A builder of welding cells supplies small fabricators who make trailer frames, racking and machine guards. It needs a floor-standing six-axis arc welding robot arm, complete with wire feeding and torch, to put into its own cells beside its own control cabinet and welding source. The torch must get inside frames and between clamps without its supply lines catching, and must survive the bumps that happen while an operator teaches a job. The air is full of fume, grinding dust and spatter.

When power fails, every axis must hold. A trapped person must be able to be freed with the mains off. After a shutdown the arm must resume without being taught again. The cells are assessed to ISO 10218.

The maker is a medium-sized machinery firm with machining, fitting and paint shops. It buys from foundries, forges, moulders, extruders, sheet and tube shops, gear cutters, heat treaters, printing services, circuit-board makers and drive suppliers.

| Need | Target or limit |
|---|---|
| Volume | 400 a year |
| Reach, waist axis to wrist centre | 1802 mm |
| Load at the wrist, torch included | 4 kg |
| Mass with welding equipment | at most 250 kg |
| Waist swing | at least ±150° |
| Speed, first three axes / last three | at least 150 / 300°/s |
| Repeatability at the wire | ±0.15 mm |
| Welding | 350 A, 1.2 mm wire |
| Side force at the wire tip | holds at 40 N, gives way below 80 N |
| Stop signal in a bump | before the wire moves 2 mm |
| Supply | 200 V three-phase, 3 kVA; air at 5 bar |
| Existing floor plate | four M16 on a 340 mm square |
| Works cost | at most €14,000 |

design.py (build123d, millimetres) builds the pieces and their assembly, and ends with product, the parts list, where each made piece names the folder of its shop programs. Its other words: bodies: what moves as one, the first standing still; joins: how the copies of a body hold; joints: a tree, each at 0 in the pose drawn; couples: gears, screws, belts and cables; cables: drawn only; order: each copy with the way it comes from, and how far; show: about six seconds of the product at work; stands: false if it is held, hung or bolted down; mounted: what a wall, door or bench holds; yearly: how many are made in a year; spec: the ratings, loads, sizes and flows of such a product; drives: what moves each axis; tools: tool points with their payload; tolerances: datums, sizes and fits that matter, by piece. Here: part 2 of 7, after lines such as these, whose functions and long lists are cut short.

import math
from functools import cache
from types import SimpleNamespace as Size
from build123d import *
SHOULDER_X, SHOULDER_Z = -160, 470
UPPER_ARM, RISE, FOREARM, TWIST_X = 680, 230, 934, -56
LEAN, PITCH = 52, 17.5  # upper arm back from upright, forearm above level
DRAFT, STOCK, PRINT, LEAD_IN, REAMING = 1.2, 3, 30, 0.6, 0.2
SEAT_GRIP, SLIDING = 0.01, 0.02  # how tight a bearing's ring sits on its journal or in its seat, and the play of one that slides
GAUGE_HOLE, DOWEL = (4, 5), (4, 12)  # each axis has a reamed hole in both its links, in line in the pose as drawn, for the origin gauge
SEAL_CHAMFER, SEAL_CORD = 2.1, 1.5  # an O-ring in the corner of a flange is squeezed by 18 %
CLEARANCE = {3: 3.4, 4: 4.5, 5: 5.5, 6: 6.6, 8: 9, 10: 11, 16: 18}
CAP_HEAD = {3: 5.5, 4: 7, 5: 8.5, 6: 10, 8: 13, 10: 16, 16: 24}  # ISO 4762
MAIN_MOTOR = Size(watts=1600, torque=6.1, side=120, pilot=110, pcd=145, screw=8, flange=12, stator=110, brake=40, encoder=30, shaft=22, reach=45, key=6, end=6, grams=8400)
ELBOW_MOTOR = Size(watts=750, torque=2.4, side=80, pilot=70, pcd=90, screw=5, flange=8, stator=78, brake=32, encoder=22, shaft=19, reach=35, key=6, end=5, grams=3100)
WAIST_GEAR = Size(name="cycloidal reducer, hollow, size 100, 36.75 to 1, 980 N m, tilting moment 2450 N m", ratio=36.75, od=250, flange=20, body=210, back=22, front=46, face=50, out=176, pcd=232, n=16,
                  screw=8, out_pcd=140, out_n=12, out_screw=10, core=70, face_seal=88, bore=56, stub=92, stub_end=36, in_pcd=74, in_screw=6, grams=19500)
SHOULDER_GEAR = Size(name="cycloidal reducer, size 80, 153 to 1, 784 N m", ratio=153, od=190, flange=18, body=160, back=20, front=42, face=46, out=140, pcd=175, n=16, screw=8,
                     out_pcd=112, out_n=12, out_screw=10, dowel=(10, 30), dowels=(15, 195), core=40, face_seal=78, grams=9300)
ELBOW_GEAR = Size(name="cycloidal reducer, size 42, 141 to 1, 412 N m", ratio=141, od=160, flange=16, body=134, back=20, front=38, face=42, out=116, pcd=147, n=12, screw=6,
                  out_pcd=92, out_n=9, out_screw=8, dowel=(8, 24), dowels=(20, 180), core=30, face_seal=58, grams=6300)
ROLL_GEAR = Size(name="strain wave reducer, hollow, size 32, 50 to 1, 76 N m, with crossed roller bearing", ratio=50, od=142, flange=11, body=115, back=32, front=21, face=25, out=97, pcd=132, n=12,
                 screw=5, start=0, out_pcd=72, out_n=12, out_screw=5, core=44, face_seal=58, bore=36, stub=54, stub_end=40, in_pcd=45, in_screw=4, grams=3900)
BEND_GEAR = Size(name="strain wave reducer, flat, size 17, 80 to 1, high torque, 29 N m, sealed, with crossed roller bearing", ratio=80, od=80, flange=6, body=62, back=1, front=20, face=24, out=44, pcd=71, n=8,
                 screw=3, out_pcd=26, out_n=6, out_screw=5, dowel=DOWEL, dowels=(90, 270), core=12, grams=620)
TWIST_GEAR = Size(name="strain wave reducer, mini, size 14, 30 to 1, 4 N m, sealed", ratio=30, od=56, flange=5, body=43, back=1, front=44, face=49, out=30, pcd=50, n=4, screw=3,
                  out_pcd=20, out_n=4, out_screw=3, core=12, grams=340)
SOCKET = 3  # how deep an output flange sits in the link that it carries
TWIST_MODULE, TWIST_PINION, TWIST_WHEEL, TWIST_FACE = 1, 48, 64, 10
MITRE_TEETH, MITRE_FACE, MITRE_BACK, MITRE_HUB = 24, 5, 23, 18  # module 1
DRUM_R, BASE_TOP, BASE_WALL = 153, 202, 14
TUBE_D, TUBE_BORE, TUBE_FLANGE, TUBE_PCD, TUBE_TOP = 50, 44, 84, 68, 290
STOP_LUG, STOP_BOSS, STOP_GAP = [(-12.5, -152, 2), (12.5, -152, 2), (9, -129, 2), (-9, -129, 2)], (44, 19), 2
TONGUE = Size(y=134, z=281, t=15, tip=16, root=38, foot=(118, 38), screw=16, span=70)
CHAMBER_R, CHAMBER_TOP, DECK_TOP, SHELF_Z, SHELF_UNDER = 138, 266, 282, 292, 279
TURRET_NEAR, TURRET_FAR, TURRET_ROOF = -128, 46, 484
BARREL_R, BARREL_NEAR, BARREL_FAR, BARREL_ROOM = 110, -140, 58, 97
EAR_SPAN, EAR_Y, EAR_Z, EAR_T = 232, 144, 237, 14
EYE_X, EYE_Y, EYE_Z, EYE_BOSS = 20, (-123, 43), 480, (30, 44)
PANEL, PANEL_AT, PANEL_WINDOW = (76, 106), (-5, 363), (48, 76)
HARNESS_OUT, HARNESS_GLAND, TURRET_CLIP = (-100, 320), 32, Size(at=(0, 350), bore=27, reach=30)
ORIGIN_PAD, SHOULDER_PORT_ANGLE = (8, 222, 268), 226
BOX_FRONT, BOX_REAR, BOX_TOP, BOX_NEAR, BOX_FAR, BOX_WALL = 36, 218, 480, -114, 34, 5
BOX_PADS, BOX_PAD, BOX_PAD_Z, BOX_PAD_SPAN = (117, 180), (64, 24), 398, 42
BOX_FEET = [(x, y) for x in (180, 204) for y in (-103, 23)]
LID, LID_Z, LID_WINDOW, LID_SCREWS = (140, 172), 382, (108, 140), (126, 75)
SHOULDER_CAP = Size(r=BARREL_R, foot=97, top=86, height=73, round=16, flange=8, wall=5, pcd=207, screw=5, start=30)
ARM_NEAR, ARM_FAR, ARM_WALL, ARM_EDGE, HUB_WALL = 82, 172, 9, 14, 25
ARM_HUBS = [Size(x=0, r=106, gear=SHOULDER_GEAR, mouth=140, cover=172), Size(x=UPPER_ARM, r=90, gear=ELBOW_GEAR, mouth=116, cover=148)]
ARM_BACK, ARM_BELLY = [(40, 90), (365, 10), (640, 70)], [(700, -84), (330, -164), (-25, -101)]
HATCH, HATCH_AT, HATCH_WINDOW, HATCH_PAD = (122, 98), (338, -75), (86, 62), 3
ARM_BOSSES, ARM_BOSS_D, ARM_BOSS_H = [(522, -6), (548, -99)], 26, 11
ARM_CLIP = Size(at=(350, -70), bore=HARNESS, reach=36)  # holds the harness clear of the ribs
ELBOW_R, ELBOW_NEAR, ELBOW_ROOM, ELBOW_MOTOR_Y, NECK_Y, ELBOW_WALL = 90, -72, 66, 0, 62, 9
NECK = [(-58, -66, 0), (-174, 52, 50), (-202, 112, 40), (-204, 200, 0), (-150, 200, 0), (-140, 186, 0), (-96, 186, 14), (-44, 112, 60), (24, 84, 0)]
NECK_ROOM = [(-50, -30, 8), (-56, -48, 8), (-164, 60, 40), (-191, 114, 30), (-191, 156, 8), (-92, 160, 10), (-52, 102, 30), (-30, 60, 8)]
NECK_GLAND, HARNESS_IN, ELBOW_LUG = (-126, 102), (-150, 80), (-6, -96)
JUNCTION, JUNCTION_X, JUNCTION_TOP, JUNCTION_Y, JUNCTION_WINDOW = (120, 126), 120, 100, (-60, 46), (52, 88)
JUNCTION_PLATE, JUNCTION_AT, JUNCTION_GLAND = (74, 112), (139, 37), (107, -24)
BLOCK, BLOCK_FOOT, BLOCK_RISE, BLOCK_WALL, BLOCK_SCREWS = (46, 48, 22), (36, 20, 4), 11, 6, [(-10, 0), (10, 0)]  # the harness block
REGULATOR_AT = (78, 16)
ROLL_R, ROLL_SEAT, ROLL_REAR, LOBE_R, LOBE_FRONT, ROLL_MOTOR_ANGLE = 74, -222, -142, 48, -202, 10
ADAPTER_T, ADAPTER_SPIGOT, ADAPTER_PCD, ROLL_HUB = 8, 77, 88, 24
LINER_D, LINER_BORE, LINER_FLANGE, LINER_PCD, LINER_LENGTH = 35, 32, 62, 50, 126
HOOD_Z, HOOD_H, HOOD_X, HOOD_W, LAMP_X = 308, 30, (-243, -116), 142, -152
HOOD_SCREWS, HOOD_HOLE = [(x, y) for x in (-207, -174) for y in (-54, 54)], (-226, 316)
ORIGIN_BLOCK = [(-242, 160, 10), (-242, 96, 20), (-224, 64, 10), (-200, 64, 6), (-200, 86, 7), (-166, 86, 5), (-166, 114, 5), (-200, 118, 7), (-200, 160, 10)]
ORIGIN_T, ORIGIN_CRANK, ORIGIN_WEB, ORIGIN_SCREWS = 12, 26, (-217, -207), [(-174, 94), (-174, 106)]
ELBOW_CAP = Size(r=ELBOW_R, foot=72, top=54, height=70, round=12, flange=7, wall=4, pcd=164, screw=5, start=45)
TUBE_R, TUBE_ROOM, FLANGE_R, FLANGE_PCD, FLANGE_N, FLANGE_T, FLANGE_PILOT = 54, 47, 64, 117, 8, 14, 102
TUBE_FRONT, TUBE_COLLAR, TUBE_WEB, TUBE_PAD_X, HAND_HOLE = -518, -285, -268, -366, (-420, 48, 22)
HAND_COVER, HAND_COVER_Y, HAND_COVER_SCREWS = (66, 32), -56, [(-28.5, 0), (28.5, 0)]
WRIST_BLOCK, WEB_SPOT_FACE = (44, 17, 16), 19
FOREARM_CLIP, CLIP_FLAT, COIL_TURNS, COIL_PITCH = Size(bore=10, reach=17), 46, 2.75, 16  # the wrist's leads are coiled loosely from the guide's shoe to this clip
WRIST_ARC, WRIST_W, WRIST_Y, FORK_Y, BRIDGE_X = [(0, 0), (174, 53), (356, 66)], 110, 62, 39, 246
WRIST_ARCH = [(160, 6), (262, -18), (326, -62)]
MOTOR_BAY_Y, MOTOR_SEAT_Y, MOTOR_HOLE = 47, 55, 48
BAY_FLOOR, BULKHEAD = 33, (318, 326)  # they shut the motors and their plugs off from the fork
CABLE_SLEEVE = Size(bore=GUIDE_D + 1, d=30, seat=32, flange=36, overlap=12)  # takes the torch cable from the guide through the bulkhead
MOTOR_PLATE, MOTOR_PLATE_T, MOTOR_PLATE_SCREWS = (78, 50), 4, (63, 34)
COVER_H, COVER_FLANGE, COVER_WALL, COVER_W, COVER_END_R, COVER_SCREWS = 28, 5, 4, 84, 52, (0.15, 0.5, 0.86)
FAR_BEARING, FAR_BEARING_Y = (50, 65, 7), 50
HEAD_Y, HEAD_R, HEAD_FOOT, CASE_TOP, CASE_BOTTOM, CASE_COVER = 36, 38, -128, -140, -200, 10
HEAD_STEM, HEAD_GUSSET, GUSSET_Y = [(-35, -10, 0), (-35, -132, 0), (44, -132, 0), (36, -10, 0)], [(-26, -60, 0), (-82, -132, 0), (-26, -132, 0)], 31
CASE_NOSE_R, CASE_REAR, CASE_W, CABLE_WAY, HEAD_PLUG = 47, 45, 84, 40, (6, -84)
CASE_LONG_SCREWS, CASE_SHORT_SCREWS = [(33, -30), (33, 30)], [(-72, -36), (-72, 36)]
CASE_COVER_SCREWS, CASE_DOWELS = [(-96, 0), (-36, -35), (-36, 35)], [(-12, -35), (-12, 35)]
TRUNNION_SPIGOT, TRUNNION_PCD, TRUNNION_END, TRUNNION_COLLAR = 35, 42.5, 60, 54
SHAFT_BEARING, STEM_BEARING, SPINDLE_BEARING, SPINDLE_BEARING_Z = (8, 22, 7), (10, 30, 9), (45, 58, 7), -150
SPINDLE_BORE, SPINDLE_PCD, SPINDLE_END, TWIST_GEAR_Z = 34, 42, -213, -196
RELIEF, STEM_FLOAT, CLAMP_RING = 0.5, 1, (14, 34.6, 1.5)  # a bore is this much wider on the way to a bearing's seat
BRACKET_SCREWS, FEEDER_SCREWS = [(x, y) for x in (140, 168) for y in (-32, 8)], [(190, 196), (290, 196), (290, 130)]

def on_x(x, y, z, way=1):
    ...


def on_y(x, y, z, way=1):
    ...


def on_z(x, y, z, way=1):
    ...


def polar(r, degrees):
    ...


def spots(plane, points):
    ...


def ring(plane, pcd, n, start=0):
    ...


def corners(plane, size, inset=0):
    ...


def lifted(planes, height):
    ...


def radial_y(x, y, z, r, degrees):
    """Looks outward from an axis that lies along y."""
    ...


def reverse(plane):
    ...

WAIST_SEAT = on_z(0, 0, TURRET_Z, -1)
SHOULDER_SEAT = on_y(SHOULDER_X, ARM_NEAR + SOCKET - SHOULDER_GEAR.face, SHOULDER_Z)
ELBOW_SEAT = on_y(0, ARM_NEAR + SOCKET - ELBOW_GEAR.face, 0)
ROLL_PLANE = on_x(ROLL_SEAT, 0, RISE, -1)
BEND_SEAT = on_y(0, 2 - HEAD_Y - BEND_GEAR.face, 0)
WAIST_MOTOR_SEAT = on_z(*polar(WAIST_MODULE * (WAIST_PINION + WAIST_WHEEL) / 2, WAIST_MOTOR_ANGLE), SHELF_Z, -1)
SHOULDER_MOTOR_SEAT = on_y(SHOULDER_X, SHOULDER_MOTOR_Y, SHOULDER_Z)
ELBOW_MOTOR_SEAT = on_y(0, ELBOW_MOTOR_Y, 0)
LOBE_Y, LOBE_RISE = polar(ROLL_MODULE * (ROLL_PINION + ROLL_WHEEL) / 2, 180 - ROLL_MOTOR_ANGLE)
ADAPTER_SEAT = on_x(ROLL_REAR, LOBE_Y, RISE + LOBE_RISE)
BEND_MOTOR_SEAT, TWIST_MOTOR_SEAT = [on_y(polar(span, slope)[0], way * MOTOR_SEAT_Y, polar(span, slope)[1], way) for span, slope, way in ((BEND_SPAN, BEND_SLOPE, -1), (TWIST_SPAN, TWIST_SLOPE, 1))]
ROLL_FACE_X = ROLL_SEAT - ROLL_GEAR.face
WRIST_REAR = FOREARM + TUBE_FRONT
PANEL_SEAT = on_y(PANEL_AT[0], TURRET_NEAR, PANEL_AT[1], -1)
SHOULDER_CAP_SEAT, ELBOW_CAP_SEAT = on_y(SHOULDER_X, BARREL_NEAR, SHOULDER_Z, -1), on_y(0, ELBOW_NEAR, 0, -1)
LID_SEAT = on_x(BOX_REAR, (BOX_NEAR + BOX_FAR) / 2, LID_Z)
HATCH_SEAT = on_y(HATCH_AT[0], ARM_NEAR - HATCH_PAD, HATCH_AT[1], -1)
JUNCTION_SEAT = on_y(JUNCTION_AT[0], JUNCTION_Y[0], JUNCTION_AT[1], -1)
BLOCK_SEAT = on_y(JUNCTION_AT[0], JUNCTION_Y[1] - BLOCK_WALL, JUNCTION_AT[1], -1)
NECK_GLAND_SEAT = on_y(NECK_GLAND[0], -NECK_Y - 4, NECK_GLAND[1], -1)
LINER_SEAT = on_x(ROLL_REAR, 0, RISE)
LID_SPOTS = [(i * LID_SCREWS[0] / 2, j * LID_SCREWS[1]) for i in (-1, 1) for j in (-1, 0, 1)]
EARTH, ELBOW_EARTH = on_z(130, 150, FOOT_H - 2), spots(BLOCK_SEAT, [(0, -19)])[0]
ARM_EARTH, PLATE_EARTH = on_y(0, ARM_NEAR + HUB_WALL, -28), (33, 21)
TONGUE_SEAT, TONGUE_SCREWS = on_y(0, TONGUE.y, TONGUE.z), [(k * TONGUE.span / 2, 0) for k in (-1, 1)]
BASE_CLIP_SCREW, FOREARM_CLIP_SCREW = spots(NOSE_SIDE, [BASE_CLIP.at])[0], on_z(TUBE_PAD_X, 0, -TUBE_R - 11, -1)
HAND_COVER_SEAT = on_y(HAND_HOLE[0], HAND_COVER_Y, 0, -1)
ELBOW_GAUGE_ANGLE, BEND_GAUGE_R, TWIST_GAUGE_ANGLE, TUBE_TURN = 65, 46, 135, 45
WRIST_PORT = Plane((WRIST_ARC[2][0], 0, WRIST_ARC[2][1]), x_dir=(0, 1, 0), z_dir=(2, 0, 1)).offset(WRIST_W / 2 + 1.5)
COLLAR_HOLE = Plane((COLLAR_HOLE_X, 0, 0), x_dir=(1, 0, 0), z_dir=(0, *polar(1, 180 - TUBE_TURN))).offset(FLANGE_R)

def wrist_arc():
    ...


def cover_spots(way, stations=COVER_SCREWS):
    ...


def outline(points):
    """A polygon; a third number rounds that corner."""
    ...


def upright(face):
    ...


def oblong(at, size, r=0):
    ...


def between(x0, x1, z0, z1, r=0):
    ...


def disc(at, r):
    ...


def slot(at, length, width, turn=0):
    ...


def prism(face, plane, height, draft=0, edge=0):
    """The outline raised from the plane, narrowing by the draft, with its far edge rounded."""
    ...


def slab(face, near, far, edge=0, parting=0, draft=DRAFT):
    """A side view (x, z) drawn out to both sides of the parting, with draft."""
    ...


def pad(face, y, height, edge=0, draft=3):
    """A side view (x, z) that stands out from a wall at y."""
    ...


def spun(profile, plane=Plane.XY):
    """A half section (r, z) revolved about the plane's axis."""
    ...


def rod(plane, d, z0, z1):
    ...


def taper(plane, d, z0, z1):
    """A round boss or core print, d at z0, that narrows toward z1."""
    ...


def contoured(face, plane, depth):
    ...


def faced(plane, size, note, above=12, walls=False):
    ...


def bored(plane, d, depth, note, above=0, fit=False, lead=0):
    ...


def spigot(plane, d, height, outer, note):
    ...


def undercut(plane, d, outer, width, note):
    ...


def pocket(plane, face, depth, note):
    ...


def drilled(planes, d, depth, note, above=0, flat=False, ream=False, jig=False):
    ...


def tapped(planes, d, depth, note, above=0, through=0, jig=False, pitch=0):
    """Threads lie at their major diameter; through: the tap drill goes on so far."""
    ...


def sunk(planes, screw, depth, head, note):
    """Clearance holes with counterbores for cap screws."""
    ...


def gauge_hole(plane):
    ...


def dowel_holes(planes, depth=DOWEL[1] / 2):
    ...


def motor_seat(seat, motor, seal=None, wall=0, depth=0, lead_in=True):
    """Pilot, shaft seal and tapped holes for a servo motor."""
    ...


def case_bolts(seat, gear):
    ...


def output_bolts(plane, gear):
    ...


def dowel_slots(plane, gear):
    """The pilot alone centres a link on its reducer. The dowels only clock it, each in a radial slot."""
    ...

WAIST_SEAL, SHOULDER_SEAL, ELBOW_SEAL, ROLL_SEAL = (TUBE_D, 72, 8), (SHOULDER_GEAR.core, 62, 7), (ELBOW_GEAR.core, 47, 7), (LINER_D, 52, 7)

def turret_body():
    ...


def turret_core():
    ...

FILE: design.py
@cache
def make_turret():
    shoulder, waist = SHOULDER_GEAR, WAIST_GEAR
    with BuildPart() as turret:
        add(turret_body())
        add(turret_core(), mode=Mode.SUBTRACT)
        drilled(EAR_HOLES, 9, EAR_T + 7, "lifting ears", jig=True)
        drilled([on_z(x, y, SHELF_Z + 2 * STOCK) for x, y in BOX_FEET], CLEARANCE[6], 24, "motor box screws", jig=True)
        drilled([on_z(x, y, SHELF_UNDER + 1, -1) for x, y in BOX_FEET], 12, 0, "spot faces of the box screws", above=5, flat=True)
        tapped(ring(SHOULDER_SEAT.offset(STOCK), shoulder.pcd, shoulder.n, 180 / shoulder.n), shoulder.screw, 22, "shoulder case bolts", through=50, jig=True)
        faced(WAIST_SEAT, (2 * DRUM_R + 10, 2 * DRUM_R + 10), "seat of the waist reducer")
        bored(WAIST_SEAT, waist.body, waist.back + 1, "pilot of the waist reducer", fit=True)
        bored(on_z(0, 0, CHAMBER_TOP, -1), WAIST_SEAL[1], WAIST_SEAL[2], "seat of the tube's seal", fit=True)
        bored(on_z(0, 0, CHAMBER_TOP + WAIST_SEAL[2], -1), TUBE_D + 8, 14, "way for the cable tube")
        tapped(case_bolts(WAIST_SEAT, waist), waist.screw, 15, "waist case bolts")
        faced(on_z(170, (BOX_NEAR + BOX_FAR) / 2, SHELF_Z), (260, BOX_FAR - BOX_NEAR + 2), "seat of the waist motor and its box", walls=True)
        drilled(EYE_SEATS, EYE_BOSS[0] + 2, 0, "seats of the eye bolts", above=10, flat=True)
        motor_seat(WAIST_MOTOR_SEAT, MAIN_MOTOR, lead_in=False)  # deep between the cheeks: the chamfer on the motor's own pilot leads it in
        tapped(EYE_SEATS, 10, 20, "eye bolts")
        bored(SHOULDER_SEAT, shoulder.od + 6, 0, "seat of the shoulder reducer", above=BARREL_FAR - SHOULDER_SEAT.origin.Y + 1)
        bored(SHOULDER_SEAT, shoulder.body, shoulder.back + 1, "pilot of the shoulder reducer", fit=True)
        faced(SHOULDER_CAP_SEAT, (2 * BARREL_R + 8, 2 * BARREL_R + 8), "seat of the cap")
        bored(reverse(SHOULDER_MOTOR_SEAT), 161, 0, "seat of the shoulder motor", above=STOCK + 1)
        motor_seat(SHOULDER_MOTOR_SEAT, MAIN_MOTOR, SHOULDER_SEAL, 24, depth=15)
        tapped(ring(SHOULDER_CAP_SEAT, SHOULDER_CAP.pcd, 4, SHOULDER_CAP.start), SHOULDER_CAP.screw, 13, "cap screws")
        tapped(corners(PANEL_SEAT, PANEL, 8), 4, 8, "panel screws", jig=True)
        tapped([on_y(HARNESS_OUT[0], TURRET_FAR, HARNESS_OUT[1])], HARNESS_GLAND, 14, "harness gland", jig=True)
        drilled([on_y(TURRET_CLIP.at[0], TURRET_FAR, TURRET_CLIP.at[1])], CLEARANCE[6], 12, "screw of the cable clip", jig=True)
        faced(spots(TONGUE_SEAT, [(0, -8)])[0], (290, 70), "seat of the stop tongue", walls=True)
        tapped(spots(TONGUE_SEAT, TONGUE_SCREWS), TONGUE.screw, 29, "stop screws", pitch=2, jig=True)
        gauge_hole(on_x(-DRUM_R - ORIGIN_PAD[0], 0, ORIGIN_PAD[1] + 10, -1))
        gauge_hole(radial_y(SHOULDER_X, BARREL_FAR - 8, SHOULDER_Z, BARREL_R + 1, 180))
        tapped([SHOULDER_PORT], 10, 10, "grease port of the shoulder", above=1, through=38, pitch=1, jig=True)
        tapped([SHOULDER_VENT], 6, 10, "grease outlet", above=1, through=38, jig=True)
        for port, depth in zip(TURRET_PORTS, (10, 13)):
            drilled([port], 16, 0, "spot face of a grease port", above=6, flat=True)
            tapped([port], 10, depth, "grease port", through=22, pitch=1)
    return turret.part


EAR_HOLES = corners(on_z(0, 0, EAR_Z - 10, -1), (EAR_SPAN, 2 * EAR_Y), 13)
EYE_SEATS = [on_z(EYE_X, y, EYE_Z) for y in EYE_Y]
TURRET_PORTS = [on_y(0, 2 - DRUM_R, 244, -1), on_y(-36, TONGUE.y - STOP_GAP - 1, 244)]  # grease in and out
SHOULDER_VENT = on_z(SHOULDER_X, 16, SHOULDER_Z + BARREL_R + 2)
SHOULDER_PORT = radial_y(SHOULDER_X, 14, SHOULDER_Z, BARREL_R + 2.7, SHOULDER_PORT_ANGLE)


@cache
def motor_box_body():
    side = outline([(BOX_FRONT, BOX_TOP + 1), (BOX_FRONT, 410), (98, SHELF_Z - STOCK - 2), (BOX_REAR + STOCK + 2, SHELF_Z - STOCK - 2), (BOX_REAR + STOCK + 2, BOX_TOP + 1)])
    middle = (BOX_NEAR + BOX_FAR) / 2
    with BuildPart() as body:
        add(slab(side, BOX_NEAR, BOX_FAR, parting=middle))
        fillet([e for f in body.faces().filter_by(Plane.XZ) for e in f.edges() if e.center().Z > BOX_TOP - 2 or e.center().X > BOX_REAR], 6)
        for x in BOX_PADS:
            add(pad(slot((x, BOX_PAD_Z), *BOX_PAD, 90), BOX_NEAR + 1, -6, 1.5, 8))
    return body.part


@cache
def motor_box_core():
    middle, near, far = (BOX_NEAR + BOX_FAR) / 2, BOX_NEAR + BOX_WALL, BOX_FAR - BOX_WALL
    with BuildPart() as core:
        add(slab(between(BOX_FRONT - PRINT, BOX_REAR - 8, SHELF_Z - PRINT, BOX_TOP - BOX_WALL + 1, 6), near, far, 4, middle))
        add(slab(between(BOX_REAR - 20, BOX_REAR + PRINT, LID_Z - LID_WINDOW[1] / 2 - 1, LID_Z + LID_WINDOW[1] / 2 + 1, 7), middle - LID_WINDOW[0] / 2, middle + LID_WINDOW[0] / 2, 6, middle))
        for y, way in ((near, 1), (far, -1)):  # feet
            add(pad(between(171, BOX_REAR, SHELF_Z - STOCK - 1, SHELF_Z + 17, 4), y - way, way * 13), mode=Mode.SUBTRACT)
    return core.part


@cache
def make_motor_box():
    with BuildPart() as box:
        add(motor_box_body())
        add(motor_box_core(), mode=Mode.SUBTRACT)
        faced(on_z(150, LID_SEAT.origin.Y, SHELF_Z, -1), (180, 160), "foot")
        tapped([on_z(x, y, SHELF_Z, -1) for x, y in BOX_FEET], 6, 11, "screws from the turret")
        faced(LID_SEAT, (160, 220), "seat of the lid")
        tapped(spots(LID_SEAT, LID_SPOTS), 4, 8, "lid screws")
        tapped([on_y(x, BOX_NEAR - 5, BOX_PAD_Z + k * BOX_PAD_SPAN / 2, -1) for x in BOX_PADS for k in (-1, 1)], 8, 13, "accessory holes", jig=True)
    return box.part


def cap_body(cap):
    return spun([(0, -STOCK), (cap.r, -STOCK), (cap.r - 0.5, cap.flange, 2), (cap.foot, cap.flange, 2), (cap.top, cap.height, cap.round), (0, cap.height)])


def cap_core(cap):
    top, foot = cap.top - cap.wall, cap.foot - cap.wall
    return spun([(0, -PRINT), (foot, -PRINT), (foot + 1, -STOCK), (foot, cap.flange), (top, cap.height - cap.wall, cap.round - cap.wall), (0, cap.height - cap.wall)])


def motor_cap(cap):
    with BuildPart() as part:
        add(cap_body(cap))
        add(cap_core(cap), mode=Mode.SUBTRACT)
        faced(on_z(0, 0, 0, -1), (2 * cap.r + 10, 2 * cap.r + 10), "seat")
        drilled(ring(on_z(0, 0, cap.flange), cap.pcd, 4, cap.start), CAP_HEAD[cap.screw] + 1, 2, "spot faces", above=6, flat=True)
        drilled(ring(on_z(0, 0, cap.flange - 2), cap.pcd, 4, cap.start), CLEARANCE[cap.screw], cap.flange, "screws")
    return part.part


@cache
def make_shoulder_cap():
    return motor_cap(SHOULDER_CAP)


@cache
def make_elbow_cap():
    return motor_cap(ELBOW_CAP)


# ================================================================ upper arm
ARM_PARTING = (ARM_NEAR + ARM_FAR) / 2


def arm_side(inset):
    """Two hubs and the bowed beam between them."""
    with BuildSketch() as side:
        with BuildLine():
            back, belly = [(x, z - inset) for x, z in ARM_BACK], [(x, z + inset) for x, z in ARM_BELLY]
            ThreePointArc(*back)
            Line(back[2], belly[0])
            ThreePointArc(*belly)
            Line(belly[2], back[0])
        make_face()
        for hub in ARM_HUBS:
            with Locations((hub.x, 0)):
                Circle(hub.r - inset)
        fillet(side.vertices().filter_by(lambda v: abs(v.Y) > 20), 60)
    return upright(side.face())


@cache
def upper_arm_body():
    with BuildPart() as body:
        add(slab(arm_side(0), ARM_NEAR, ARM_FAR, ARM_EDGE, ARM_PARTING, 2))
        for hub in ARM_HUBS:
            add(taper(on_y(hub.x, ARM_NEAR, 0, -1), hub.gear.out + 26, -2, STOCK))
            add(taper(on_y(hub.x, ARM_FAR, 0), hub.cover + 2, -6, 2 * STOCK))
        add(pad(oblong(HATCH_AT, (HATCH[0] + 6, HATCH[1] + 6), 10), ARM_NEAR + 1, -1 - HATCH_PAD - STOCK, draft=8))
        for at in ARM_BOSSES:
            add(pad(disc(at, ARM_BOSS_D / 2 + 1), ARM_NEAR + 3, -3 - ARM_BOSS_H, 2, 6))
    return body.part


@cache
def upper_arm_core():
    with BuildPart() as core:
        add(slab(arm_side(ARM_WALL + 1), ARM_NEAR + ARM_WALL, ARM_FAR - ARM_WALL, ARM_EDGE - 6, ARM_PARTING, 2))
        for hub in ARM_HUBS:
            add(spun([(0, 0), (hub.r - 14, 0), (hub.mouth / 2 + 4, HUB_WALL + STOCK, 5), (0, HUB_WALL + STOCK)], on_y(hub.x, ARM_NEAR, 0)), mode=Mode.SUBTRACT)  # wall for the bolts
            add(taper(on_y(hub.x, ARM_FAR, 0), hub.mouth + 2, -ARM_WALL - 4, PRINT))
        for x in (200, 470):  # ring ribs
            add(prism(between(-110, 60, ARM_NEAR, ARM_FAR).moved(Pos(-45, 0)) - between(-125, -15, ARM_NEAR + 22, ARM_FAR - 22, 12), Plane((x, 0, 0), x_dir=(0, 0, 1), z_dir=(-1, 0, 0)), 8), mode=Mode.SUBTRACT)
        add(pad(oblong(HATCH_AT, HATCH_WINDOW, 10), ARM_NEAR + ARM_WALL + 2, -ARM_WALL - PRINT, draft=DRAFT))
    return core.part


ARM_CLAMPS = [*ARM_BOSSES, (HATCH_AT[0] - 28, HATCH_AT[1] + 14), (HATCH_AT[0] - 28, HATCH_AT[1] - 14)]


@cache
def make_upper_arm():
    with BuildPart() as arm:
        add(upper_arm_body())
        add(upper_arm_core(), mode=Mode.SUBTRACT)
        tapped([on_y(x, ARM_NEAR - ARM_BOSS_H, z, -1) for x, z in ARM_BOSSES], 8, 24, "accessory bosses", jig=True)
        tapped([on_y(x, ARM_FAR, z) for x, z in ARM_CLAMPS], 8, ARM_WALL + 4, "accessory holes", jig=True)
        for hub in ARM_HUBS:
            near, far, gear = on_y(hub.x, ARM_NEAR, 0, -1), on_y(hub.x, ARM_FAR + STOCK, 0), hub.gear
            bored(near, gear.out + 30, 0, "hub face", above=ARM_BOSS_H + STOCK + 1)
            bored(near, gear.out, SOCKET, "pilot of the reducer", fit=True)
            drilled(output_bolts(on_y(hub.x, ARM_NEAR + SOCKET, 0, -1), gear), CLEARANCE[gear.out_screw], HUB_WALL + 2, "carrier bolts")
            dowel_slots(on_y(hub.x, ARM_NEAR + SOCKET, 0), gear)
            faced(far, (hub.cover + 10, hub.cover + 10), "seat of the hub cover")
            bored(on_y(hub.x, ARM_NEAR + HUB_WALL, 0), hub.mouth - 6, 0, "seat of the carrier bolts", above=STOCK + 1)
            tapped([on_y(hub.x, ARM_NEAR + HUB_WALL, 0)], 10, 10, "grease port", through=HUB_WALL, pitch=1, jig=True)
            tapped(ring(far, hub.cover - 14, 6), 5, 10, "hub cover screws")
        faced(HATCH_SEAT, (HATCH[0] + 10, HATCH[1] + 10), "seat of the hatch")
        tapped(corners(HATCH_SEAT, HATCH, 8), 4, 8, "hatch screws")
        tapped([ARM_EARTH], 5, 10, "earth screw", jig=True)
        drilled([on_y(ARM_CLIP.at[0], ARM_FAR, ARM_CLIP.at[1])], CLEARANCE[6], ARM_WALL + 2, "screw of the cable clip", jig=True)
        for hub, angle in zip(ARM_HUBS, (180, ELBOW_GAUGE_ANGLE - PITCH)):
            gauge_hole(radial_y(hub.x, ARM_NEAR + 22, 0, hub.r - 1, angle + LEAN - 90))
    return arm.part


# ================================================================ elbow housing
def roll_lobe(r, lobe):
    """End view of the roll gear case: round the wheel and round the motor's pinion."""
    pinion, turn = Vector(LOBE_Y, LOBE_RISE), 180 - ROLL_MOTOR_ANGLE
    spread = math.degrees(math.acos((r - lobe) / pinion.length))
    a, b = [Vector(*polar(1, turn + side * spread)) for side in (-1, 1)]
    out = Vector(*polar(1, turn))
    return upright(Face(Wire([Edge.make_line(a * r, pinion + a * lobe), Edge.make_three_point_arc(pinion + a * lobe, pinion + out * lobe, pinion + b * lobe),
                              Edge.make_line(pinion + b * lobe, b * r), Edge.make_three_point_arc(b * r, out * -r, a * r)])))


@cache
def elbow_housing_body():
    rear = on_x(ROLL_REAR + 10, 0, RISE)
    with BuildPart() as body:
        add(slab(outline(NECK), -NECK_Y, NECK_Y, 12))
        add(spun([(0, -NECK_Y - 1), (ELBOW_R + 1, -NECK_Y - 1, 3), (ELBOW_R + 2.5, 0), (ELBOW_R + 0.5, STOCK - ELBOW_NEAR), (0, STOCK - ELBOW_NEAR)], on_y(0, 0, 0, -1)))
        add(slab(oblong((JUNCTION_X, JUNCTION_TOP + STOCK + 1 - JUNCTION[1] / 2), (JUNCTION[0] + 2, JUNCTION[1] + 2), 8), JUNCTION_Y[0], JUNCTION_Y[1], 3))
        add(prism(roll_lobe(ROLL_R + 1, LOBE_R), rear, LOBE_FRONT - ROLL_REAR - 14, edge=14) & slab(between(LOBE_FRONT - 3, ROLL_REAR + 2 * STOCK, 100, 340), -150, 100))
        add(rod(rear, 2 * ROLL_R, -30, -100) & slab(between(ROLL_SEAT - 2 * STOCK + 1, -150, 100, 340), -100, 100))
        add(slab(between(ROLL_SEAT + 4, ROLL_REAR - 2, RISE + 20, HOOD_Z + STOCK + 1, 4), 3 - HOOD_W / 2, HOOD_W / 2 - 3, 3))
        add(slab(oblong(ELBOW_LUG, (36, 26), 4), -8, 34, 3))
        add(pad(disc(NECK_GLAND, 29), 2 - NECK_Y, -6, 2, 10))
    return body.part


@cache
def elbow_housing_cores():
    axis, seat, pilot = on_y(0, 0, 0), ELBOW_SEAT.origin.Y, ELBOW_GEAR.body / 2 - STOCK
    inner, roll = NECK_Y - ELBOW_WALL, on_x(0, 0, RISE)
    with BuildPart() as room:
        add(slab(outline(NECK_ROOM), -inner, inner, 5) - rod(axis, 2 * ELBOW_R - 2, ELBOW_MOTOR_Y - 12, 100) - rod(roll, 2 * ROLL_R - 6, ROLL_SEAT, ROLL_REAR))
        add(spun([(0, ELBOW_NEAR - PRINT), (ELBOW_ROOM + 4, ELBOW_NEAR - PRINT), (ELBOW_ROOM + 5, ELBOW_NEAR - STOCK), (ELBOW_ROOM + 5, ELBOW_MOTOR_Y - STOCK, 5), (16, ELBOW_MOTOR_Y - STOCK), (16, 16), (pilot, 16, 3),
                  (pilot, seat + STOCK), (79, seat + STOCK), (79, NECK_Y + 1), (78, NECK_Y + PRINT), (0, NECK_Y + PRINT)], axis))
        add(slab(between(96, 170, -14, JUNCTION_TOP - 12, 8), JUNCTION_Y[0] + 8, JUNCTION_Y[1] - 8, 4))
        add(pad(oblong(JUNCTION_AT, JUNCTION_WINDOW, 8), JUNCTION_Y[0] + 12, -12 - PRINT, draft=DRAFT))
        add(pad(oblong((78, 19), (64, 50), 8), -14, -34, draft=0))  # way for the harness and the leads
    with BuildPart() as chamber:
        add(prism(roll_lobe(60, LOBE_R - 8), on_x(ROLL_REAR - 12, 0, RISE), LOBE_FRONT - ROLL_REAR + 21, edge=3))
        r = ROLL_GEAR.body / 2 - STOCK
        prints = spun([(0, ROLL_SEAT - 45), (r, ROLL_SEAT - 45), (r, ROLL_REAR - 20), (14, ROLL_REAR - 20), (14, ROLL_REAR + 45), (0, ROLL_REAR + 45)], roll)
        add(prints & slab(between(ROLL_SEAT - PRINT - 5, ROLL_REAR + PRINT, 100, 340), -100, 100))
    return room.part, chamber.part


ELBOW_CLAMPS = [(ELBOW_LUG[0], 34, ELBOW_LUG[1] - 4), (ORIGIN_SCREWS[1][0], NECK_Y, ORIGIN_SCREWS[1][1]), (JUNCTION_AT[0], JUNCTION_Y[1], 70)]
ROLL_PORTS = [on_x(ROLL_REAR, 42, RISE + 34), on_x(ROLL_REAR, 50, RISE - 10)]  # grease in and out
ELBOW_VENT = Plane((0, 19, 0), x_dir=(0, 1, 0), z_dir=(1, 0, -math.sqrt(3))).offset(ELBOW_R + 1.5)


@cache
def make_elbow_housing():
    gear, roll = ELBOW_GEAR, ROLL_GEAR
    with BuildPart() as housing:
        add(elbow_housing_body())
        add(elbow_housing_cores(), mode=Mode.SUBTRACT)
        bored(ELBOW_SEAT, gear.od + 4, 0, "seat of the elbow reducer", above=NECK_Y - ELBOW_SEAT.origin.Y + 2)
        bored(ELBOW_SEAT, gear.body, gear.back + 2, "pilot of the elbow reducer", fit=True)
        tapped(case_bolts(ELBOW_SEAT, gear), gear.screw, 16, "elbow case bolts")
        tapped([on_y(*ELBOW_CLAMPS[0])], 8, 48, "accessory lug", jig=True)
        tapped([ELBOW_VENT], 6, 10, "grease outlet", above=1, through=30, jig=True)
        tapped([on_y(*p) for p in ELBOW_CLAMPS[1:]], 5, 11, "accessory holes", jig=True)
        tapped([on_y(HARNESS_IN[0], NECK_Y, HARNESS_IN[1])], HARNESS_GLAND, 14, "harness gland", jig=True)
        gauge_hole(radial_y(0, NECK_Y - 9, 0, ELBOW_R + 1, ELBOW_GAUGE_ANGLE))
        faced(ELBOW_CAP_SEAT, (2 * ELBOW_R + 6, 2 * ELBOW_R + 6), "seat of the cap")
        bored(reverse(ELBOW_MOTOR_SEAT), 118, 0, "seat of the elbow motor", above=STOCK + 1)
        motor_seat(ELBOW_MOTOR_SEAT, ELBOW_MOTOR, ELBOW_SEAL, 17)
        tapped(ring(ELBOW_CAP_SEAT, ELBOW_CAP.pcd, 4, ELBOW_CAP.start), ELBOW_CAP.screw, 13, "cap screws")
        tapped(corners(JUNCTION_SEAT, JUNCTION_PLATE, 6), 4, 8, "junction plate screws")
        drilled([BLOCK_SEAT], 48, 0, "seat of the harness block", above=4, flat=True)
        drilled(spots(BLOCK_SEAT, BLOCK_SCREWS), CLEARANCE[4], BLOCK_WALL + 1, "harness block screws", jig=True)
        tapped([ELBOW_EARTH], 4, BLOCK_WALL + 2, "earth screw", jig=True)
        tapped([on_y(x, -NECK_Y, z, -1) for x, z in ORIGIN_SCREWS], 4, 11, "origin block screws", jig=True)
        tapped([NECK_GLAND_SEAT], 20, 17, "gland of the roll motor's leads", jig=True)
        faced(ROLL_PLANE, (2 * ROLL_R + 6, 2 * ROLL_R + 6), "seat of the roll reducer")
        bored(ROLL_PLANE, roll.body, roll.back + 1, "pilot of the roll reducer", fit=True)
        tapped(case_bolts(ROLL_PLANE, roll), roll.screw, 13, "roll case screws")
        faced(on_x(ROLL_REAR, -30, RISE + 62), (270, 192), "rear of the roll gear case", walls=True)
        bored(LINER_SEAT, LINER_D, 14, "seat of the liner", lead=SEAL_CHAMFER)
        bored(ADAPTER_SEAT, ADAPTER_SPIGOT, 14, "seat of the motor adapter", lead=SEAL_CHAMFER)
        tapped(ring(LINER_SEAT, LINER_PCD, 4, 45), 4, 8, "liner screws")
        tapped(ring(ADAPTER_SEAT, ADAPTER_PCD, 4), 4, 7.5, "adapter screws")
        tapped(ROLL_PORTS, 6, 8, "grease ports", through=15)
        faced(on_z(sum(HOOD_X) / 2, 0, HOOD_Z), (100, HOOD_W + 10), "seat of the hood")
        tapped([on_z(x, y, HOOD_Z) for x, y in HOOD_SCREWS], 4, 12, "hood screws")
        faced(on_z(JUNCTION_X + 34, -7, JUNCTION_TOP), (JUNCTION[0] + 80, 180), "seat of the feeder bracket", walls=True)
        tapped([on_z(x, y, JUNCTION_TOP) for x, y in BRACKET_SCREWS], 6, 22, "bracket screws")
        tapped([on_z(*JUNCTION_GLAND, JUNCTION_TOP)], 20, 16, "gland of the wrist harness")
        tapped([on_z(*REGULATOR_AT, JUNCTION_TOP)], 6, 13, "stud of the air regulator")
    return housing.part


@cache
def lamp_hood_body():
    front, rear = HOOD_X
    with BuildPart() as body:
        add(prism(between(front, rear, -HOOD_W / 2, HOOD_W / 2, 10), on_z(0, 0, HOOD_Z - STOCK), HOOD_H + STOCK, 2, 4))
        add(prism(between(rear - 9, rear - 1, -48, HOOD_W / 2 - 8, 3), on_z(0, 0, HOOD_Z - STOCK), -28, 2))  # skirt behind the gear case
        add(prism(outline([(front - 4, HOOD_Z + 10), (front + 30, HOOD_Z + HOOD_H + 2), (front - 4, HOOD_Z + HOOD_H + 2)]), on_y(0, HOOD_W, 0, -1), 2 * HOOD_W), mode=Mode.SUBTRACT)
    return body.part


@cache
def lamp_hood_core():
    room, seat = between(HOOD_X[0] + 20, HOOD_X[1] - 11, 8 - HOOD_W / 2, HOOD_W / 2 - 8, 8), on_z(0, 0, HOOD_Z - STOCK)
    with BuildPart() as core:
        add(prism(room, seat, HOOD_H + STOCK - 9, 3, 4))
        add([prism(slot((x, y * 1.2), 34, 13, 90), seat, HOOD_H) for x, y in HOOD_SCREWS], mode=Mode.SUBTRACT)
        add(prism(room, seat, -20, 3))
    return core.part


LAMP_SEAT = on_y(LAMP_X, 1.5 - HOOD_W / 2, HOOD_Z + HOOD_H / 2 - 2, -1)


@cache
def make_lamp_hood():
    with BuildPart() as hood:
        add(lamp_hood_body())
        add(lamp_hood_core(), mode=Mode.SUBTRACT)
        faced(on_z(HOOD_X[1] - 115, 0, HOOD_Z, -1), (210, HOOD_W + 70), "seat", walls=True)
        drilled([on_z(x, y, HOOD_Z + HOOD_H) for x, y in HOOD_SCREWS], CLEARANCE[4], HOOD_H + 1, "screws")
        drilled([LAMP_SEAT], 24, 0, "spot face of the lamp", above=3, flat=True)
        tapped([LAMP_SEAT], 16, 12, "lamp", through=13)
        drilled([on_x(HOOD_X[1], 24, HOOD_Z + 12)], 6, 15, "lamp lead")
        tapped([on_y(HOOD_HOLE[0], 1 - HOOD_W / 2, HOOD_HOLE[1], -1)], 4, 8, "accessory hole", above=2)
    return hood.part


@cache
def make_origin_block():
    """Cranked: the foot lies on the side of the neck, the blade in front of it."""
    top, under = on_y(0, -NECK_Y - ORIGIN_T, 0, -1), on_y(0, ORIGIN_CRANK - NECK_Y, 0)
    with BuildPart() as block:
        contoured(outline(ORIGIN_BLOCK), top, ORIGIN_T + ORIGIN_CRANK)
        pocket(top, between(-256, ORIGIN_WEB[0], 50, 174, 9), ORIGIN_CRANK, "step over the blade")
        pocket(under, between(ORIGIN_WEB[1], -152, -174, -50, 9), ORIGIN_CRANK, "step for the neck")
        sunk(spots(top, ORIGIN_SCREWS), 4, ORIGIN_T + 1, 5, "screws")
        drilled(spots(top.offset(-ORIGIN_CRANK), [(-232, 132)]), 6, ORIGIN_T + 1, "accessory hole")
    return block.part

# ================================================================ forearm
@cache
def forearm_tube_body():
    axis, rear, front = on_x(0, 0, 0), ROLL_FACE_X + SOCKET, TUBE_FRONT
    section = [(0, front - 12), (FLANGE_R, front - 12), (FLANGE_R, front + FLANGE_T + STOCK, 2), (TUBE_R - 1, front + FLANGE_T + STOCK + 3, 3), (TUBE_R + 1, TUBE_COLLAR - 6, 8), (FLANGE_R, TUBE_COLLAR + 2, 5), (FLANGE_R, rear + 8), (0, rear + 8)]
    with BuildPart() as body:
        add(spun(section, axis) & slab(between(front - 4 - STOCK - 2, rear + STOCK + 2, -80, 80), -80, 80))
        add(slab(oblong((TUBE_PAD_X, 0), (32, 24), 4), -TUBE_R - 13, TUBE_R + 13, 3))  # accessory pads
        add(slab(between(TUBE_PAD_X - 16, TUBE_PAD_X + 16, -TUBE_R - 11, TUBE_R + 11, 4), -12, 12, 3))
        add(slab(between(TUBE_PAD_X - 4, TUBE_COLLAR - 20, 0, TUBE_R + 20, 5), -14, 14, 3))
        add(slab(between(TUBE_COLLAR - 4, rear - 6, 0, FLANGE_R + 11, 3), -10, 10, 2))  # lug for the origin gauge
        add(pad(oblong((HAND_HOLE[0], 0), (HAND_COVER[0] + 3, HAND_COVER[1] + 3), 6), 4 - TUBE_ROOM, HAND_COVER_Y + TUBE_ROOM - 4))
    return body.part


@cache
def forearm_tube_core():
    axis, x, length, width = on_x(0, 0, 0), *HAND_HOLE
    section = [(0, TUBE_FRONT - 50), (TUBE_ROOM - 2, TUBE_FRONT - 50), (TUBE_ROOM - 2, TUBE_FRONT + 16), (TUBE_ROOM, TUBE_FRONT + 30), (TUBE_ROOM, TUBE_WEB - 2, 2), (17, TUBE_WEB - 2), (17, ROLL_FACE_X + 50), (0, ROLL_FACE_X + 50)]
    with BuildPart() as core:
        add(spun(section, axis) & slab(between(TUBE_FRONT - 40, ROLL_FACE_X + 36, -80, 80), -80, 80))
        add(pad(oblong((x, 0), (length, width), 6), -30, -50, draft=DRAFT))
        add(slab(between(TUBE_PAD_X - 10, TUBE_PAD_X + 10, -TUBE_ROOM - 3, -CLIP_FLAT), -12, 12, draft=0), mode=Mode.SUBTRACT)  # flat for the clip
    return core.part


@cache
def make_forearm_tube():
    gear, rear, front = ROLL_GEAR, on_x(ROLL_FACE_X + SOCKET, 0, 0), on_x(TUBE_FRONT, 0, 0, -1)
    with BuildPart() as tube:
        add(forearm_tube_body())
        add(forearm_tube_core(), mode=Mode.SUBTRACT)
        faced(rear, (140, 140), "rear face")
        bored(rear, gear.out, SOCKET, "pilot of the roll reducer", fit=True)
        bored(rear.offset(-SOCKET), ROLL_SEAL[1], ROLL_SEAL[2] + 2, "seat of the liner's seal", fit=True)
        bored(rear.offset(-SOCKET - ROLL_SEAL[2] - 2), LINER_D + 7, 16, "way for the liner")
        drilled(output_bolts(rear.offset(-SOCKET), gear), CLEARANCE[gear.out_screw], ROLL_FACE_X - TUBE_WEB + 3, "output screws")
        drilled(ring(on_x(TUBE_WEB, 0, 0, -1), gear.out_pcd - 2, gear.out_n), WEB_SPOT_FACE, 0, "seats of the output screws", above=3, flat=True)
        faced(front.offset(4), (140, 140), "front face")
        spigot(front, FLANGE_PILOT - 0.14, 4, 140, "pilot of the wrist")
        drilled(ring(front, FLANGE_PCD, FLANGE_N, 180 / FLANGE_N), CLEARANCE[5], FLANGE_T + 8, "wrist screws")
        undercut(front.offset(-FLANGE_T), 2 * TUBE_R, 2 * FLANGE_R + 4, 10, "seat of the wrist screws")
        tapped([on_y(TUBE_PAD_X, way * (TUBE_R + 13), 0, way) for way in (-1, 1)], 6, 11, "accessory holes", jig=True)
        tapped([COLLAR_HOLE], 6, 9, "accessory hole", above=1, jig=True)
        drilled([FOREARM_CLIP_SCREW], CLEARANCE[6], 21, "screw of the cable clip", jig=True)
        dowel_holes([on_x(TUBE_FRONT, FLANGE_PCD / 2, 0, -1)])
        tapped(spots(HAND_COVER_SEAT, HAND_COVER_SCREWS), 4, 11, "hand hole screws", jig=True)
        gauge_hole(on_z(ROLL_FACE_X - 14, 0, FLANGE_R + 11))
    return tube.part


def wrist_side(width):
    with BuildSketch() as side:
        SlotArc(wrist_arc(), width)
    return upright(side.face())


@cache
def wrist_body_body():
    axis, rear = on_x(0, 0, 0), WRIST_REAR
    with BuildSketch() as arch:
        with BuildLine():
            ThreePointArc(*WRIST_ARCH)
            Polyline(WRIST_ARCH[2], (WRIST_ARCH[2][0] + 20, -80), (rear + STOCK + 2, -80), (rear + STOCK + 2, 80), (WRIST_ARCH[0][0], 80), WRIST_ARCH[0])
        make_face()
    tube = spun([(0, 140), (TUBE_R + 1, 140), (TUBE_R + 1, rear - 30, 6), (FLANGE_R, rear - 22, 4), (FLANGE_R, rear + 10), (0, rear + 10)], axis)
    with BuildPart() as body:
        add(slab(wrist_side(WRIST_W + 3), -WRIST_Y - STOCK, WRIST_Y + STOCK))
        add(tube & slab(upright(arch.face()), -80, 80))
        for way in (-1, 1):  # lightening pockets under the belts
            with BuildSketch() as hollow:
                SlotArc(wrist_arc().trim(0.24, 0.55), 66)
            add(pad(upright(hollow.face()), way * (WRIST_Y + STOCK), -way * 18, 4), mode=Mode.SUBTRACT)
    return body.part


@cache
def wrist_body_core():
    gap = outline([(-80, -80, 10), (BULKHEAD[0], -80, 10), (BULKHEAD[0], BAY_FLOOR - 10, 3), (BRIDGE_X, BAY_FLOOR - 6, 12), (BRIDGE_X, 140, 8), (-80, 140, 10)])
    wall, eye = BULKHEAD[1] + STOCK, CABLE_SLEEVE.seat / 2 - STOCK
    bore = spun([(0, 300), (eye, 300), (eye, wall), (TUBE_ROOM - 1, wall, 5), (TUBE_ROOM - 1, WRIST_REAR + 50), (0, WRIST_REAR + 50)], on_x(0, 0, 0))
    with BuildPart() as core:
        add(slab(gap, -FORK_Y, FORK_Y))
        add(bore & slab(between(200, WRIST_REAR + 36, -80, 80), -80, 80))
        add(slab(outline([(BRIDGE_X + 9, BAY_FLOOR, 6), (wall + 4, BAY_FLOOR, 4), (wall + 14, 24, 4), (392, 24, 6), (392, 106, 30), (BRIDGE_X + 9, 106, 10)]), -MOTOR_BAY_Y, MOTOR_BAY_Y, 4))
        for seat in (BEND_MOTOR_SEAT, TWIST_MOTOR_SEAT):
            add(prism(oblong((0, 0), (MOTOR_HOLE + 2, MOTOR_HOLE - 2), 5), seat.offset(-12), 40, DRAFT))
        for way in (-1, 1):
            add(taper(on_y(0, 0, 0, way), 54, FORK_Y - 2, WRIST_Y + 22))
    return core.part


@cache
def make_wrist_body():
    gear, rear = BEND_GEAR, on_x(WRIST_REAR, 0, 0)
    near, far, seat = on_y(0, -WRIST_Y, 0, -1), on_y(0, WRIST_Y, 0), reverse(BEND_SEAT.offset(gear.flange))
    with BuildPart() as body:
        add(wrist_body_body())
        add(wrist_body_core(), mode=Mode.SUBTRACT)
        for way, motor in ((-1, BEND_MOTOR_SEAT), (1, TWIST_MOTOR_SEAT)):
            faced(on_y(185, way * WRIST_Y, 20, way), (500, 220), "seat of the cover")
            pocket(motor.offset(WRIST_Y - MOTOR_SEAT_Y), oblong((0, 0), (MOTOR_PLATE[0] + 6, MOTOR_PLATE[1] + 1), 5.5), WRIST_Y - MOTOR_SEAT_Y, "seat of the motor plate")
            tapped(corners(motor, MOTOR_PLATE_SCREWS), 4, 10, "motor plate screws")
            tapped(cover_spots(way), 4, 10, "cover screws")
        bored(seat, gear.od + 1, 0, "seat of the bend reducer", above=WRIST_Y + seat.origin.Y)
        bored(seat, gear.body, 15, "pilot of the bend reducer", fit=True)
        tapped(case_bolts(seat, gear), gear.screw, 8, "bend case screws")
        bored(far, FAR_BEARING[1] + SLIDING, WRIST_Y - FORK_Y + 1, "seat of the far bearing", fit=True)  # right through: the ring floats, and the boring head reaches the reducer's pilot
        across, up = polar(BEND_GAUGE_R, PITCH - 90)
        drilled([on_y(across, WRIST_Y, up)], GAUGE_HOLE[0], WRIST_Y - FORK_Y + 1, "hole for the origin gauge", ream=True)
        faced(rear, (140, 140), "rear face")
        bored(rear, FLANGE_PILOT, 5, "pilot of the forearm tube", fit=True)
        tapped(ring(rear, FLANGE_PCD, FLANGE_N, 180 / FLANGE_N), 5, 13, "wrist screws")
        dowel_holes([on_x(WRIST_REAR, *polar(FLANGE_PCD / 2, TUBE_TURN))], 8)
        bored(on_x(BULKHEAD[1], 0, 0), CABLE_SLEEVE.flange + 6, 0, "spot face of the cable sleeve", above=STOCK + 1)
        bored(on_x(BULKHEAD[1], 0, 0), CABLE_SLEEVE.seat, BULKHEAD[1] - BULKHEAD[0] + 2, "seat of the cable sleeve", fit=True)
        tapped([WRIST_PORT], 12, 12, "vent", above=1, through=20, jig=True)
    return body.part


def cover_crown(inset):
    """Two round ends and the narrower run between them, which leaves a ledge for the screws."""
    with BuildSketch() as crown:
        SlotArc(wrist_arc(), COVER_W - 2 * inset)
        with Locations(WRIST_ARC[0], WRIST_ARC[2]):
            Circle(COVER_END_R - inset)
        fillet([v for v in crown.vertices() if sum(e.radius > 100 for e in crown.edges() if e.distance_to(v) < 0.01) == 1], 10 + inset)
    return upright(crown.face())


@cache
def wrist_cover_body(way):
    seat = way * (WRIST_Y - STOCK)
    with BuildPart() as cover:
        add(pad(wrist_side(WRIST_W), seat, way * (COVER_FLANGE + STOCK), 1.5))
        add(pad(cover_crown(0), way * (WRIST_Y + 2), way * (COVER_H - 2), 6, 7))
    return cover.part


@cache
def wrist_cover_core(way):
    seat, room = way * (WRIST_Y - STOCK), cover_crown(COVER_WALL - 0.5)
    return pad(room, seat, way * (COVER_H + STOCK - COVER_WALL), 3, 7).fuse(pad(room, seat, -way * 20, 3))


def wrist_cover(way):
    with BuildPart() as cover:
        add(wrist_cover_body(way))
        add(wrist_cover_core(way), mode=Mode.SUBTRACT)
        faced(on_y(178, way * WRIST_Y, 34, -way), (480, 190), "seat")
        drilled(lifted(cover_spots(way), COVER_FLANGE - 1), 8, 0, "spot faces", above=24, flat=True)
        drilled(lifted(cover_spots(way), COVER_FLANGE - 1), CLEARANCE[4], COVER_FLANGE, "screws")
    return cover.part


@cache
def make_bend_belt_cover():
    return wrist_cover(-1)


@cache
def make_twist_belt_cover():
    return wrist_cover(1)


# ================================================================ head
def case_plan(grow=0):
    """Plan of the twist gear case: round at the spindle, square behind."""
    with BuildSketch() as plan:
        add(between(TWIST_X, CASE_REAR + grow, -CASE_W / 2 - grow, CASE_W / 2 + grow, 8))
        with Locations((TWIST_X, 0)):
            Circle(CASE_NOSE_R + grow)
        fillet([v for v in plan.vertices() if TWIST_X < v.X < TWIST_X + 30 and abs(abs(v.Y) - CASE_W / 2 - grow) < 0.01 and v.X > TWIST_X + 10], 30)
    return upright(plan.face())


@cache
def head_body():
    with BuildPart() as body:
        add(slab(outline(HEAD_STEM), 1 - HEAD_Y, HEAD_Y - 1, 6))
        add(slab(outline(HEAD_GUSSET), -GUSSET_Y, GUSSET_Y, 6))
        add(slab(disc((0, 0), HEAD_R + 1), -HEAD_Y - STOCK, HEAD_Y + STOCK))
        add(prism(case_plan(), on_z(0, 0, CASE_TOP - 10), HEAD_FOOT - CASE_TOP + 12, edge=5) & slab(between(-120, CASE_REAR - 0.1, CASE_TOP - STOCK - 1, HEAD_FOOT + 1), -60, 60))
        add(pad(disc(HEAD_PLUG, 16), 3 - HEAD_Y, -5, 1, 10))
    return body.part


@cache
def head_core():
    with BuildPart() as core:
        add(taper(on_y(0, 0, 0), 29, -20, HEAD_Y + 24))
        add(rod(Plane.XY, 22, CASE_TOP - 40, 0) & slab(between(-20, 20, CASE_TOP - PRINT, 10), -20, 20))
    return core.part


@cache
def make_head():
    gear, near, far, foot = BEND_GEAR, on_y(0, -HEAD_Y, 0, -1), on_y(0, HEAD_Y, 0), on_z(0, 0, CASE_TOP, -1)
    with BuildPart() as head:
        add(head_body())
        add(head_core(), mode=Mode.SUBTRACT)
        bored(near, 2 * HEAD_R + 6, 0, "hub face", above=STOCK + 1)
        bored(near, gear.out, 2, "pilot of the bend reducer", fit=True)
        drilled(output_bolts(near.offset(-2), gear), CLEARANCE[gear.out_screw], 16, "output screws")
        dowel_slots(reverse(near.offset(-2)), gear)
        bored(far, 2 * HEAD_R + 6, 0, "hub face", above=STOCK + 1)
        bored(far, TRUNNION_SPIGOT, 2 * HEAD_Y - 12, "room for the mitre gears", fit=True)
        tapped(ring(far, TRUNNION_PCD, 4, 45), 4, 10, "trunnion screws")
        faced(on_z(-29, 0, CASE_TOP, -1), (160, 104), "foot")
        bored(foot, TWIST_GEAR.od + 4, 16, "room for the twist reducer")
        bored(foot.offset(-16), STEM_BEARING[1] + RELIEF, STEM_SEAT_Z - CASE_TOP - 16, "way to the stem bearing", fit=True)
        bored(on_z(0, 0, STEM_SEAT_Z, -1), STEM_BEARING[1] - SEAT_GRIP, STEM_BEARING[2], "seat of the stem bearing")
        drilled([on_z(0, 0, -MITRE_BACK, -1)], STEM_BEARING[1] - 3, 14, "way for the mitre gear", flat=True)
        drilled([on_z(TWIST_X, 0, CASE_TOP, -1)], CABLE_WAY, 74, "way for the torch cable", flat=True)
        tapped([on_z(x, y, CASE_TOP, -1) for x, y in CASE_LONG_SCREWS], 5, 12, "case screws")
        drilled([on_z(x, y, CASE_TOP, -1) for x, y in CASE_SHORT_SCREWS], CLEARANCE[4], 14, "case screws")
        drilled([on_z(x, y, CASE_TOP, -1) for x, y in CASE_DOWELS], 4, 8, "dowels", ream=True)
        drilled([on_z(x, y, HEAD_FOOT - 2) for x, y in CASE_SHORT_SCREWS], 8, 0, "spot faces", above=30, flat=True)
        tapped([MITRE_PORT], 6, 8, "grease inlet", above=1, through=24, jig=True)
        tapped([HEAD_PORT], 6, 8, "grease outlet", through=30, jig=True)
        tapped([STEM_KEEPER], 5, 25, "screw under the stem bearing", above=1, jig=True)
        gauge_hole(on_y(0, HEAD_Y - 1, -BEND_GAUGE_R))
    return head.part


# Grease goes in at the mitre gears, through the open stem bearing, and out at the boss; in the twist case, in at the mesh and out through the cover.
MITRE_PORT, HEAD_PORT = on_x(HEAD_R + 1, 0, 0), on_y(HEAD_PLUG[0], -HEAD_Y - 2, HEAD_PLUG[1], -1)
MESH_PORT, COVER_PORT = on_y(-TWIST_MODULE * TWIST_PINION / 2, CASE_W / 2, TWIST_GEAR_Z + TWIST_FACE / 2), on_z(0, 0, CASE_BOTTOM - CASE_COVER, -1)
STEM_SEAT_Z = -MITRE_BACK - STEM_BEARING[2]
STEM_KEEPER = on_x(HEAD_STEM[0][0], 0, STEM_SEAT_Z - 2.5, -1)
